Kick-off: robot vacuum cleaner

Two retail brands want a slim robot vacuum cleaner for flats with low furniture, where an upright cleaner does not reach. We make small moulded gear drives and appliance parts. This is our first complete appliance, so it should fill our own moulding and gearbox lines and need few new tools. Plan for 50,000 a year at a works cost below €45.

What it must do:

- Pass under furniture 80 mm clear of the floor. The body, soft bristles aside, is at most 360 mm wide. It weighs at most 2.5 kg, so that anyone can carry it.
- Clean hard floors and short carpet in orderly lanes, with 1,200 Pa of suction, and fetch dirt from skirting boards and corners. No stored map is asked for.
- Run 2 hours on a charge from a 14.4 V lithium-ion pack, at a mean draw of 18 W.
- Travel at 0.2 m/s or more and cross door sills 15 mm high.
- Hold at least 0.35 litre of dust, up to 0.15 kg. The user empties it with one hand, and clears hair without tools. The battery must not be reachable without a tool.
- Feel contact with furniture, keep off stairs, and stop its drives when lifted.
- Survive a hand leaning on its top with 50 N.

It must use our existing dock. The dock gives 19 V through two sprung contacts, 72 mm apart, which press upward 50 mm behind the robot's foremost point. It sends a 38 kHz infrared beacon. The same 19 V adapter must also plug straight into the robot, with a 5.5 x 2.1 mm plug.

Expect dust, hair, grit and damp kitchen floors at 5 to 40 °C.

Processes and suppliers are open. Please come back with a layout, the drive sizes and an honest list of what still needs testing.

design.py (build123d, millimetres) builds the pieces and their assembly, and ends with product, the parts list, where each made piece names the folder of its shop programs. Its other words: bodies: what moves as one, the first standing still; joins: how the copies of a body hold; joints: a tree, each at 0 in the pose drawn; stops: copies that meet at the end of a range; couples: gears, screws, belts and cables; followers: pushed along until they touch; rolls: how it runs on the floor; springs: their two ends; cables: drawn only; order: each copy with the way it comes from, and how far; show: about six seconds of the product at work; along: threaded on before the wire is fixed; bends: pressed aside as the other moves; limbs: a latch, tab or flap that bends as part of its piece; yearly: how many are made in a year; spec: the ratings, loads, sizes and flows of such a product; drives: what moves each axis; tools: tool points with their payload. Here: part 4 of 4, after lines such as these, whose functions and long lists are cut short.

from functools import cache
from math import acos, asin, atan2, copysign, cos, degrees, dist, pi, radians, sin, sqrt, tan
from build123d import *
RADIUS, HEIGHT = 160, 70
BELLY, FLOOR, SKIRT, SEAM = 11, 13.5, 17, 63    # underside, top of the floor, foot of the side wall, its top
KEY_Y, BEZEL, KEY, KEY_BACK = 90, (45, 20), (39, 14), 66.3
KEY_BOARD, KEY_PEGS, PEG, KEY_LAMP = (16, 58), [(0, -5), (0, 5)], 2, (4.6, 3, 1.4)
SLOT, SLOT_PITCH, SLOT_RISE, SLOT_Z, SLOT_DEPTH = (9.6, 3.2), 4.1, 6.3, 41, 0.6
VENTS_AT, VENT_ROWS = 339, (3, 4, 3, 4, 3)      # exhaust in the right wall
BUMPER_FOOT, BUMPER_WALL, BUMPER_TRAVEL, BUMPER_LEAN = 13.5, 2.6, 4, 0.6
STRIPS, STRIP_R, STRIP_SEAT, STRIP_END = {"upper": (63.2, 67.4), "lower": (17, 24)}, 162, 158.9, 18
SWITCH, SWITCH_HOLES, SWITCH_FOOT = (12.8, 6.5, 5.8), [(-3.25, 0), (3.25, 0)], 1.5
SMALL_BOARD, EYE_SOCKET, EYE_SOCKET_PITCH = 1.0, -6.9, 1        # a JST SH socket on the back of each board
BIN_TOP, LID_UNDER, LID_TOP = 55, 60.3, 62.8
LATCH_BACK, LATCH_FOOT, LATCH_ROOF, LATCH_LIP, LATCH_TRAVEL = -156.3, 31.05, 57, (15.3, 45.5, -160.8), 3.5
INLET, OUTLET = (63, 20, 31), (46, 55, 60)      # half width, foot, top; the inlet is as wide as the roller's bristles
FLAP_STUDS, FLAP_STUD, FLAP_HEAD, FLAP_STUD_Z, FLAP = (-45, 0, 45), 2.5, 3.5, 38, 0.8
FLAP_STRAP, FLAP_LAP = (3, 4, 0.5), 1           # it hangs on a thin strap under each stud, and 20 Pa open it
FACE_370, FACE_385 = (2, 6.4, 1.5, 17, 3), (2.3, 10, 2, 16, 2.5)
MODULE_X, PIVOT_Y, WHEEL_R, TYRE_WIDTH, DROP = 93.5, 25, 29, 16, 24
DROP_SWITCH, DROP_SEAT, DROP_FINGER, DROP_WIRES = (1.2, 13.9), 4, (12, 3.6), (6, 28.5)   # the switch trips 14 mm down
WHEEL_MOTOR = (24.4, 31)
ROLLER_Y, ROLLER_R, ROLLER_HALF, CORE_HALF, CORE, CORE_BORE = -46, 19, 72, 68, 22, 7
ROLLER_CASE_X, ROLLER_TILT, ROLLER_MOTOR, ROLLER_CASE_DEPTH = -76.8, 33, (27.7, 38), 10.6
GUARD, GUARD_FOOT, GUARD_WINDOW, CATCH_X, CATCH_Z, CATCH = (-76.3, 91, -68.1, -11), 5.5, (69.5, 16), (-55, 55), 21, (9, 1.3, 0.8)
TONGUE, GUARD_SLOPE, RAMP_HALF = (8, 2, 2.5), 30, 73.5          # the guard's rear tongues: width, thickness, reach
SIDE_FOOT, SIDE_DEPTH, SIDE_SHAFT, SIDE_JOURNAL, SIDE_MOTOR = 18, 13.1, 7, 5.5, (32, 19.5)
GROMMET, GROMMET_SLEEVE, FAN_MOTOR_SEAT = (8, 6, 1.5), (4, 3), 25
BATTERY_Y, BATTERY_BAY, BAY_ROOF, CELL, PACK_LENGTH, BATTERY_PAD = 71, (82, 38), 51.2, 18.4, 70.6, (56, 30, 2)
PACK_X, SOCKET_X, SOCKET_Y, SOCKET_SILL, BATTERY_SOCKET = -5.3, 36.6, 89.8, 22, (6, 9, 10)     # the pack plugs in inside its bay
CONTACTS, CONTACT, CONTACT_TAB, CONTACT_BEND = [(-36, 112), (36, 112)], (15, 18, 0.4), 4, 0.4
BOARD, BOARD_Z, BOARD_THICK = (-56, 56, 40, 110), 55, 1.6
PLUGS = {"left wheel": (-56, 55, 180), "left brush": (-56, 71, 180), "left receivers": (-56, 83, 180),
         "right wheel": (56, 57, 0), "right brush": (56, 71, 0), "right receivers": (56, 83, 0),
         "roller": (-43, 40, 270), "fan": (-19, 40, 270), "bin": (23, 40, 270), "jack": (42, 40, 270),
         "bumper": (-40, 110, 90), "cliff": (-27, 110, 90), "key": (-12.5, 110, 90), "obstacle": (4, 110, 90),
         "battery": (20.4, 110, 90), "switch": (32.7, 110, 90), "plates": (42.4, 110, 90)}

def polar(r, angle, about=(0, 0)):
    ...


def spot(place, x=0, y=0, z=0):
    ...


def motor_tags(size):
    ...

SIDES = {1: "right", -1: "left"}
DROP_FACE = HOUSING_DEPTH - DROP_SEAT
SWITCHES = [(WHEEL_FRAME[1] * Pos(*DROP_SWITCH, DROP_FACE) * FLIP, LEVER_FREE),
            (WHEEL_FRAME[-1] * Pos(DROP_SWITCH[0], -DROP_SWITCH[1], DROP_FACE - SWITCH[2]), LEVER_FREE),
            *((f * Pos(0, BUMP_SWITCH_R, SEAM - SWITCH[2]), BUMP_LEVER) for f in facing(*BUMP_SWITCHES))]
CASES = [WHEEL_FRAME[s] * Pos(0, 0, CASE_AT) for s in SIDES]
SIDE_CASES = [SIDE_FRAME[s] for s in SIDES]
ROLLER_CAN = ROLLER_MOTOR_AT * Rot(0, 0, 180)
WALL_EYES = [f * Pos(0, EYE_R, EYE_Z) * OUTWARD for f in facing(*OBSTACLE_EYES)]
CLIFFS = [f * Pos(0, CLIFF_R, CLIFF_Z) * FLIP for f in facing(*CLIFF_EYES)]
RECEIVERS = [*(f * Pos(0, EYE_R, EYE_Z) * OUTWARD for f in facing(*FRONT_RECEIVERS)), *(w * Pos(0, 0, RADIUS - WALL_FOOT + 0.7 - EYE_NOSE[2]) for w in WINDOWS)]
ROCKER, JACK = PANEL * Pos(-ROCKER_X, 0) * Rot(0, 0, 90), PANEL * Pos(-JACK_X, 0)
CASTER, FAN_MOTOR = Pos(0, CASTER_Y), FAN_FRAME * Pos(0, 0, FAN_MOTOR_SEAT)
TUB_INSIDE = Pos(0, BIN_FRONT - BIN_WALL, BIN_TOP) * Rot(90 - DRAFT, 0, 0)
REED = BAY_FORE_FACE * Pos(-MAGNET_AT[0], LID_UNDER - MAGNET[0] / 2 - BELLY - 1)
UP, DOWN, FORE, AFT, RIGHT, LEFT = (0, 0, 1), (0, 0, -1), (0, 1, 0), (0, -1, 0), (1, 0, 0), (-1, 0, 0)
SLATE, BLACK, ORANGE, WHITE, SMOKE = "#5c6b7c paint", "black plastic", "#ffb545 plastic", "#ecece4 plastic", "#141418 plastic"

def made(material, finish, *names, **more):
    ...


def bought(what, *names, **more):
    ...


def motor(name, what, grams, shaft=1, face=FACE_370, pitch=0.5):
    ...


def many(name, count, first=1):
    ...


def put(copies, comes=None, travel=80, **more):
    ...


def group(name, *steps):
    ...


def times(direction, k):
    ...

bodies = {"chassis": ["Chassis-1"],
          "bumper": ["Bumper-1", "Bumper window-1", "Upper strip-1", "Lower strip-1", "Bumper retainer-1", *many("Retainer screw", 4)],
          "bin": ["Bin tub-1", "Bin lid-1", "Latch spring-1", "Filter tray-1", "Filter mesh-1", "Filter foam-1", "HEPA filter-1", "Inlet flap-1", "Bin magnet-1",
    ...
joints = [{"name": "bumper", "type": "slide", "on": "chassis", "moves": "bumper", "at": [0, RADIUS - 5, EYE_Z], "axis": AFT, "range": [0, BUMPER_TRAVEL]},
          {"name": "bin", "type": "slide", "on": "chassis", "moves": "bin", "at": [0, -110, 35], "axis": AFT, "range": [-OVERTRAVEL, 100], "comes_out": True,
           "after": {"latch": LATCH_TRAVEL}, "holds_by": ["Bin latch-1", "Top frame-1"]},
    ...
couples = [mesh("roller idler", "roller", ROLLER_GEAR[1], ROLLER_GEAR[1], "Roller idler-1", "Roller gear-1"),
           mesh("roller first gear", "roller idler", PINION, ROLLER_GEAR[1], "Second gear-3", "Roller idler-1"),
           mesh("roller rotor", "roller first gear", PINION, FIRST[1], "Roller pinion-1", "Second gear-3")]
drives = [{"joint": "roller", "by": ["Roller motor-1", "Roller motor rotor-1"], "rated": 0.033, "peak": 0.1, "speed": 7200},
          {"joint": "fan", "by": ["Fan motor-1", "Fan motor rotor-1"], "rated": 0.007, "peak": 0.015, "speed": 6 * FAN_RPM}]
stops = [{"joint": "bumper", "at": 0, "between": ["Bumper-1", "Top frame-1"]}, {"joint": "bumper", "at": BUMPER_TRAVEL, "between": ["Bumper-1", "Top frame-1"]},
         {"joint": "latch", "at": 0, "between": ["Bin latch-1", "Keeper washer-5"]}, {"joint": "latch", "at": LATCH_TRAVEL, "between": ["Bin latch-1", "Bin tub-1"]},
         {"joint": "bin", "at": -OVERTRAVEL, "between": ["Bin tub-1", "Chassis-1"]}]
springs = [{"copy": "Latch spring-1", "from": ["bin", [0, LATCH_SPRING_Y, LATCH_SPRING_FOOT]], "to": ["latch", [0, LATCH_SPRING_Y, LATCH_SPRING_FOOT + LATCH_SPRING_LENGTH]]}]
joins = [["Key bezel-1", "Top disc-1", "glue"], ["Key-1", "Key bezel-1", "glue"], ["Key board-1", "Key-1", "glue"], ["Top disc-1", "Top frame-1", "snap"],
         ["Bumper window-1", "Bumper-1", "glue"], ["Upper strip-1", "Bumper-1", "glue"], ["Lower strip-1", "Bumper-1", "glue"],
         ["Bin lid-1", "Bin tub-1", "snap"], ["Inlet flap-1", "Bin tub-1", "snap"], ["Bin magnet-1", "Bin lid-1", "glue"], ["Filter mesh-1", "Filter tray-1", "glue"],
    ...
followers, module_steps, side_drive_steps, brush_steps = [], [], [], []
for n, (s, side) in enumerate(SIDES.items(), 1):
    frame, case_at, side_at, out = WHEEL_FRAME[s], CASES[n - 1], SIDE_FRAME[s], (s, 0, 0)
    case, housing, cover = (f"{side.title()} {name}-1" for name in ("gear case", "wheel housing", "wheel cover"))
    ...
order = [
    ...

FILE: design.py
    group("roller", put("Roller core-1"), put("Roller drive cap-1", LEFT, 15), put(many("Roller fin", 3) + many("Roller bristles", 3), RIGHT, 140),
          *(put(c, RIGHT, 15) for c in ("Roller end cap-1", "Felt washer-1", "Roller bearing-1")), put("Roller pin-1", RIGHT, 20)),
    put("@roller", path=[times(RIGHT, 4.9), times(DOWN, 45)]),
    group("guard", put("Roller guard-1"), put("Scraper-1", DOWN, 10)),
    put("@guard", turn={"at": [0, GUARD[2], BELLY], "axis": LEFT, "angle": 15}, path=[times(FORE, TONGUE[2]), times(DOWN, 25)]), *brush_steps]


# Wiring
PLUG_Z, COLOURS = BOARD_Z + BOARD_THICK + 2.5, [f"{c} plastic" for c in ("red", "black", "white", "yellow", "blue")]


def lead(d, finish, *corners, ends_on="chassis"):
    """A cable along these corners, each rounded to a radius of 3.3 diameters."""
    points = [Vector(c) for c in corners]
    legs = [(b - a).normalized() for a, b in zip(points, points[1:])]
    through = [(points[0], legs[0])]
    for corner, before, after in zip(points[1:], legs, legs[1:]):
        reach = 3.3 * d * tan(radians(before.get_angle(after)) / 2)
        through += [(corner - before * reach, before), (corner + after * reach, after)]
    through.append((points[-1], legs[-1]))
    owners = ["chassis"] * (len(through) - 1) + [ends_on]
    return {"d": d, "finish": finish, "through": [[body, [round(v, 2) for v in p], [round(v, 3) for v in t]] for body, (p, t) in zip(owners, through)]}


def cores(d, name, out, aside, corners, *ends, **more):
    """Cores from neighbouring pins of a socket on the main board: straight out of it, side by side along the corners, then each to its own end."""
    x, y, angle = PLUGS[name]
    leads = []
    for n, end in enumerate(ends):
        k = len(ends) - 1 - 2 * n
        mouth = polar(aside + k * min(1, 2 / len(ends)), angle - 90, (x, y))
        bundle = [(cx + k * d * 0.35, cy + k * d * 0.35, cz + k * d * 0.4) for cx, cy, cz in corners]
        leads.append(lead(d, COLOURS[n], *((*polar(r, angle, mouth), PLUG_Z) for r in (-3, out)), *bundle, *end, **more))
    return leads


def to_eye(place, count=4, back=8):
    """An end at each pin of the socket on an infrared board."""
    pins = [EYE_SOCKET_PITCH * (k - (count - 1) / 2) for k in range(count)]
    return [[spot(place, EYE_SOCKET, y, -SMALL_BOARD - back), spot(place, EYE_SOCKET, y, -SMALL_BOARD - 1)] for y in pins]


def hand(s, *corners):
    return [(s * x, y, z) for x, y, z in corners]


# Rails
#   19 V 0.6 A from the dock or the adapter: cables "plates" and "jack", through a diode each, to the CN3704 charger on the main board.
#     It holds 16.8 V within 1% by itself, reads the pack's thermistor, and feeds the pack ahead of the power switch, so that it wakes a flat one.
#   14.4 V, 1.4 A in use and 5.3 A with every motor at its peak, from the battery: cable "battery" (AWG 20, 8 A plugs), a 6.3 A fuse,
#     then cable "switch" (the same) to the 6 A power switch, which cuts every drive.
#   3.3 V 0.3 A from the AP63203 converter: controller, gyroscope, buzzer, encoders, infrared boards and key board.
# Drives
#   Wheel motors, 0.2 A and 1 A at most: a DRV8871 bridge each; cables "left wheel" and "right wheel" also carry the Hall encoder.
#   Roller motor, 0.5 A and 1.6 A at most: an AO3400 with a shunt that senses jams; cable "roller".
#   Side brush motors, 0.1 A and 0.3 A at most: an AO3400 each, with a shunt that senses jams; cables "left brush" and "right brush".
#   Fan, 0.7 A and 1.1 A at most: its own driver, with a speed command and a speed output; cable "fan".
# Inputs of the controller
#   Drop switches: two more cores of each wheel's plug. Bumper switches: "bumper". Reed switch of the bin: "bin". Touch key: "key".
#   Three cliff and five obstacle sensors, on analogue inputs: "cliff" and "obstacle". Four receivers: "left receivers" and "right receivers".
#   Every microswitch is wired by its common tag, at the lever's hinge, and its middle one, which is open at rest.
# The sensors of one plug share its supply pins by splices in the loom, and the leads to the top have 100 mm of slack tucked in
PACK_PINS, PACK_PLUG_Z, PACK_LEAD_Z, PACK_LOOP = (-3, 0, 3), SOCKET_SILL + BATTERY_SOCKET[2] / 2, 44, (80, 57.5)
PLATE_TAB, KEY_PLUG = CONTACT[1] / 2 - 1.5, KEY_Y + KEY_BOARD[1] / 2 - 2
cables = [
    *cores(1.6, "battery", 10, 0, [], *([(SOCKET_X - 8 - k, 120, PACK_PLUG_Z + 9 + k), (SOCKET_X, 107, PACK_PLUG_Z + k), (SOCKET_X, SOCKET_Y + BATTERY_SOCKET[1], PACK_PLUG_Z + k)] for k in PACK_PINS)),
    # the pack's own lead, 70 long, lies in a loop beside it
    *(lead(1.6, colour, (PACK_X + PACK_LENGTH / 2, PACK_LOOP[0], PACK_LEAD_Z - k), (SOCKET_X, PACK_LOOP[0], PACK_LEAD_Z - k), (SOCKET_X, PACK_LOOP[1] + k, PACK_LEAD_Z - k),
           (SOCKET_X, PACK_LOOP[1] + k, PACK_PLUG_Z + k), (SOCKET_X, SOCKET_Y - 6, PACK_PLUG_Z + k)) for colour, k in zip(COLOURS, PACK_PINS)),
    *cores(1.6, "switch", 9, 0, [(38, 119, 46), (55, 108, 46), (86, 76, 46), (86, -62, 47)], *([spot(ROCKER, x, 0, z) for z in (-30, -17.1)] for x in (3.5, -3.5))),
    *cores(1.1, "jack", 10, 0, [(80, -10, 53), (82, -60, 53), (106, -64, 53)], *([spot(JACK, x, y, -11) for y in (11, 3)] for x in (1.2, -1.2))),
    *cores(1.1, "plates", 5, 0, [], *([*corners, (x, y + tab, 22), (x, y + tab, FLOOR + CONTACT[2])]
                                     for (x, y), tab, corners in zip(CONTACTS[::-1], (PLATE_TAB, -PLATE_TAB), ([(41, 115, 34)], [(38, 112, 40), (10, 98, 34), (-30, 98, 34)])))),
    *cores(1.1, "roller", 10, 0, [(-37, 14, 55)], *([spot(ROLLER_CAN, x, y, -ROLLER_MOTOR[1] - 1.8)] for x, y in motor_tags(ROLLER_MOTOR))),
    *cores(1, "fan", 10, 0, [(-35, 30, 55), (-35, 30, FAN_MOTOR_SEAT - 1)], *([spot(FAN_MOTOR, *polar(14.5, a), -0.8)] for a in (136, 142, 148, 154))),
    *cores(1, "bin", 6, 0, [(34, 24, 58), (64, -50, 58)], *([spot(REED, x, 0, z) for z in (10, 4)] for x in (5, -5))),
    *cores(0.8, "key", 17, 0, [], *([(x, y, KEY_BACK - 2.5) for y in (129 + x, KEY_PLUG)] for x in (-2, -1, 0, 1, 2))),
    *cores(0.8, "obstacle", 12, 0, [], *to_eye(WALL_EYES[2])),
    *cores(0.8, "obstacle", 14, 6, [(38, 124, 53), (53, 108, 52.5), (84, 90, 50)], *to_eye(WALL_EYES[1])),
    *cores(0.8, "obstacle", 17, 3, [(38, 127, 50), (53, 108, 49.5), (112, 74, 46)], *to_eye(WALL_EYES[0])),
    *cores(0.8, "obstacle", 10, -6, [(-38, 121, 53), (-53, 108, 52), (-78, 100, 48)], *to_eye(WALL_EYES[3])),
    *cores(0.8, "obstacle", 14, -3, [(-38, 124, 50), (-53, 108, 48), (-108, 74, 46)], *to_eye(WALL_EYES[4])),
    *cores(0.8, "cliff", 6, -3.5, [(-34, 117, 40), (-53, 108, 38), (-110, 74, 38)], *to_eye(CLIFFS[2])),
    *cores(0.8, "cliff", 6, 0, [(-26, 117, 44), (-12, 131, 36)], *to_eye(CLIFFS[1])),
    *cores(0.8, "cliff", 6, 3.5, [(-22, 116, 42), (0, 124, 41), (36, 123, 39), (53, 108, 38), (104, 78, 38)], *to_eye(CLIFFS[0]))]
for n, (s, side) in enumerate(SIDES.items()):
    drop, bump = SWITCHES[n][0], SWITCHES[n + 2][0]
    tag_y, tag_z = -SWITCH_FOOT - 3.4, SWITCH[2] / 2
    hole_y, hole_z, switch_x = PIVOT_Y + DROP_WIRES[0], WHEEL_R + DROP_WIRES[1], MODULE_X + DROP_FACE - tag_z
    hall = [spot(CASES[n], *polar((WHEEL_MOTOR[0] - 1) / 2, s * a), -WHEEL_MOTOR[1] - 2.8) for a in (74, 82, 90, 98, 106)]
    cables += [
        *cores(0.9, f"{side} wheel", 20, 2 * s, [(s * 76, 38, PLUG_Z)], *([(x, y, 56), (x, y, z)] for x, y, z in hall), ends_on=f"{side} suspension"),
        *cores(0.9, f"{side} wheel", 28, -5 * s, [], *(
            [*hand(s, (85 + k, hole_y + k, hole_z + k), (switch_x - 9 + k, hole_y + k, hole_z + k), (switch_x, PIVOT_Y + DROP_SWITCH[0] + tag_x, hole_z + k)), spot(drop, tag_x, tag_y, tag_z)]
            for k, tag_x in ((-0.5, -5.08), (0.5, 0)))),
        *cores(1, f"{side} brush", 5, 0, [], *([spot(SIDE_CASES[n], x, y, -SIDE_MOTOR[1] - 2)] for x, y in motor_tags(SIDE_MOTOR)[::-s])),
        *cores(0.8, f"{side} receivers", 10, -2 * s, hand(s, (66, 100, 43), (53, 108, 42), (42, 122, 34)), *to_eye(RECEIVERS[n], 3)),
        *cores(0.8, f"{side} receivers", 29, 2 * s, hand(s, (85, 66, 61.3), (85, -60, 61), (104, -61, 52), (141.5, -61, 52), (141.5, -44, 53)), *to_eye(RECEIVERS[3 - n], 3, 7)),
        *cores(0.9, "bumper", 6 + 3 * (s > 0), 1.5 * s, [(-26, 132, 57), (30, 132, 57), (50, 126, 59)] if s > 0 else [(-50, 126, 59)],
               *([spot(bump, x, y, tag_z) for y in (tag_y - 2.5, tag_y)] for x in (-5.08, 0)))]

RUNNING = {"fan": 3600, "roller": 1440, "left side brush": 540, "right side brush": 540}


def cleaning(lap, roll, **more):
    return {"move": {**{joint: lap * turn for joint, turn in RUNNING.items()}, "roll": roll, **more}, "seconds": 1.3, "steady": True}


product = {
    "name": "Robot vacuum cleaner",
    "yearly": 50000,
    "pieces": {
        **made("ABS", SLATE, "Top frame", "Top disc"), **made("ABS", SLATE, "Chassis", "Bumper", inside=BLACK),
        **made("ABS", BLACK, "Bumper retainer", "Battery door", "Switch panel", "Right wheel housing", "Left wheel housing", "Right wheel cover", "Left wheel cover", "Wheel hub",
               "Roller core", "Fan housing", "Duct", "Duct cover", "Sensor holder", "Receiver holder"),
        **made("ABS", ORANGE, "Bin lid", "Bin latch", "Roller guard", "Roller drive cap", "Roller end cap"),
        **made("ABS", WHITE, "Filter tray"), **made("ABS", "chrome", "Key bezel"),
        **made("PC", WHITE, "Key"), **made("PC", SMOKE, "Bumper window", "Side window"), **made("PC", "#26262e clear", "Bin tub"),
        **made("PA6-GF30", BLACK, "Right gear case", "Left gear case", "Gear cover", "Impeller"),
        **made("acetal (POM)", WHITE, "First gear", "Third gear", "Roller idler", "Roller bearing", "Caster roller"),
        **made("acetal (POM)", BLACK, "Caster fork", "Roller gear case", "Roller gear cover", "Side gear case", "Side gear cover"),
        **made("PA6", "#e4dcc0 plastic", "Motor pinion", "Roller pinion", "Second gear", "Axle gear", "Roller gear", "Side brush gear"),
        **made("rubber NBR", "#c9c9cb rubber", "Upper strip", "Lower strip"), **made("rubber NR", "black rubber", "Tyre"), **made("rubber EPDM", "grey rubber", "Scraper"),
        **made("TPE", "grey rubber", "Roller fin", "Inlet flap"), **made("TPU", "black rubber", "Side brush hub"),
        **made("foam", "black foam", "Inlet gasket", "Outlet gasket", "Filter gasket", "Tray seal", "Battery pad", "Filter foam"), **made("felt", "grey felt", "Felt washer"),
        **made("spring steel", "steel", "Wheel spring", "Latch spring"), **made("stainless spring steel 301", "stainless steel", "Leaf spring", flexible=True),
        **made("brass C260", "nickel", "Charging plate", set=True),
        **made("free-cutting steel 11SMnPb30", "steel", "Wheel axle"), **made("cold-heading steel C10C", "zinc steel", "Caster stem"),
        **made("FR4", "green", "Main board", "Key board", "Sensor board", "Receiver board"),
        **bought("TAPPING 2.9x9.5", "Frame screw", "Wheel module screw", "Side drive screw", "Roller drive screw", "Door screw", "Board screw"),
        **bought("TAPPING 2.9x13", "Fan screw"), **bought("TAPPING 1.8x10", "Drop switch screw"),
        **bought("TAPPING 2.2x6.5", "Retainer screw", "Leaf screw", "Keeper screw", "Wheel cover screw", "Gear cover screw", "Roller cover screw",
                 "Fan motor screw", "Duct screw", "Cliff sensor screw"),
        **bought("wide washer ISO 7093 2.7 x 8 x 0.8", "Keeper washer", finish="zinc steel", material="steel", grams=0.3),
        **bought("spacer tube 3 x 4 x 4.8", "Fan sleeve", finish="brass", material="brass", grams=0.2),
        **bought("headed pin ISO 2341 A 3 x 16", "Roller pin", finish="steel", material="steel", grams=1),
        **bought("keyed three-way wire socket, 3 mm pitch, 8 A", "Battery socket", finish=WHITE, material="PA66", grams=0.5),
        **bought("keyed three-way wire plug, 3 mm pitch, 8 A", "Battery plug", finish=WHITE, material="PA66", grams=0.5),
        **bought("ISO7045 M3x5", "Motor screw"), **bought("ISO7045 M2.5x5", "Roller motor screw"),        # with a locking patch
        **bought("ISO2338 2x20", "Wheel gear pin", "Caster pin"), **bought("ISO2338 2x14", "Side gear pin"),
        **bought("ISO2338 2x12", "Roller gear pin"), **bought("DIN6799 3.2", "Wheel clip", "Caster clip"),
        **bought("SWITCH rocker", "Power switch"), **bought("JACK 5.5x2.1", "Charging jack"), **bought("ISO4035 M8x1", "Jack nut"), **bought("MAGNET 6x3", "Bin magnet"),
        **bought("sintered bronze bush ISO 2795 5 x 8 x 4", "Axle bush", finish="bronze", material="sintered bronze", grams=0.8),
        **motor("Wheel motor", "brushed DC motor 370, 12 V 2 W, 3 mNm at 5100 rpm, with knurled shaft, Hall encoder and suppression capacitors", 56),
        **motor("Side brush motor", "brushed DC motor 500, 12 V 1 W, 1.2 mNm at 6100 rpm, with knurled shaft and suppression capacitors", 46, 0.6),
        **motor("Roller motor", "brushed DC motor 385, 12 V 6 W, 7 mNm at 7800 rpm, with knurled shaft and suppression capacitors", 76, 1.4, FACE_385, 0.45),
        **bought("brushless outer-rotor fan motor 14.4 V 12 W, 16000 rpm, with knurled shaft, driver, speed output and two ball bearings", "Fan motor", "Fan motor rotor", finish="steel", material="steel", grams=18),
        **bought("lever microswitch KW10, 1 A", "Microswitch", finish=BLACK, material="PBT", grams=0.7),
        **bought("lever microswitch KW10, 1 A", "Microswitch lever", finish="stainless steel", material="stainless steel", grams=0.2),
        **bought("reed switch in a moulded case, 0.1 A", "Reed switch", finish=BLACK, material="ABS", grams=0.6),
        **bought("lithium-ion battery pack 14.4 V 3 Ah, four 18650 cells, with protection and thermistor", "Battery", finish="#2f6fc0 plastic", material="PVC", grams=195),
        **bought("rubber grommet 4 x 6 x 8", "Fan grommet", finish="black rubber", material="rubber", grams=0.2),
        **bought("nylon strip brush", "Roller bristles", finish=BLACK, material="nylon bristles", grams=2.5),
        **bought("nylon bristle tuft", "Side brush tuft", finish=BLACK, material="nylon bristles", grams=0.4),
        **bought("woven nylon filter mesh", "Filter mesh", finish="white fabric", material="fabric", grams=0.5),
        **bought("pleated HEPA filter cartridge E11, 0.02 m2, 40 Pa at 5.3 cm/s", "HEPA filter", finish="white paper", material="paper", grams=9)},     # its foam edge fills the tray
    "bodies": bodies, "joins": joins, "joints": joints, "stops": stops, "couples": couples, "followers": followers, "springs": springs, "drives": drives, "cables": cables,
    "limbs": [{"name": "inlet flap", "of": "Inlet flap-1", "box": [[-INLET[0] - 3, -25, -1], [INLET[0] + 3, -FLAP_STRAP[1], 2]], "at": list(spot(TUB_INSIDE, 0, FLAP_STUD_Z - BIN_TOP - FLAP_STRAP[1], FLAP / 2)), "axis": LEFT, "range": [0, 60]}],
    "tools": [{"on": "Bin tub-1", "at": [0, -105, 28], "payload_kg": 0.15}],       # a full bin
    "bends": [["Leaf spring-1", "Bumper-1"]],
    "rolls": {"along": FORE, "wheels": [["right wheel", "Tyre-1"], ["left wheel", "Tyre-2"], ["caster roller", "Caster roller-1"]]},
    "order": order,
    "show": [cleaning(1, 220), {"move": {"bumper": BUMPER_TRAVEL}, "seconds": 0.3}, cleaning(2, 100, bumper=0, caster=180), cleaning(3, 260, caster=360),
             {"move": {"latch": LATCH_TRAVEL}, "seconds": 0.3}, {"move": {"bin": 90}, "seconds": 1}],
    "spec": {"size": [2 * STRIP_R, None, HEIGHT], "grams": 2200, "volts": 14.4, "watts": 20, "run_hours": 2,
             # the bore is that of one exhaust slot, of which seventeen work side by side
             "flows": [{"of": "air", "bar": 0.012, "in": [0, ROLLER_Y - GUARD_WINDOW[1] + 2, GUARD_FOOT + 1], "out": [*polar(RADIUS - 1.5, VENTS_AT), SLOT_Z],
                        "open": {"inlet flap": 60}, "bore": 2.5}]}}
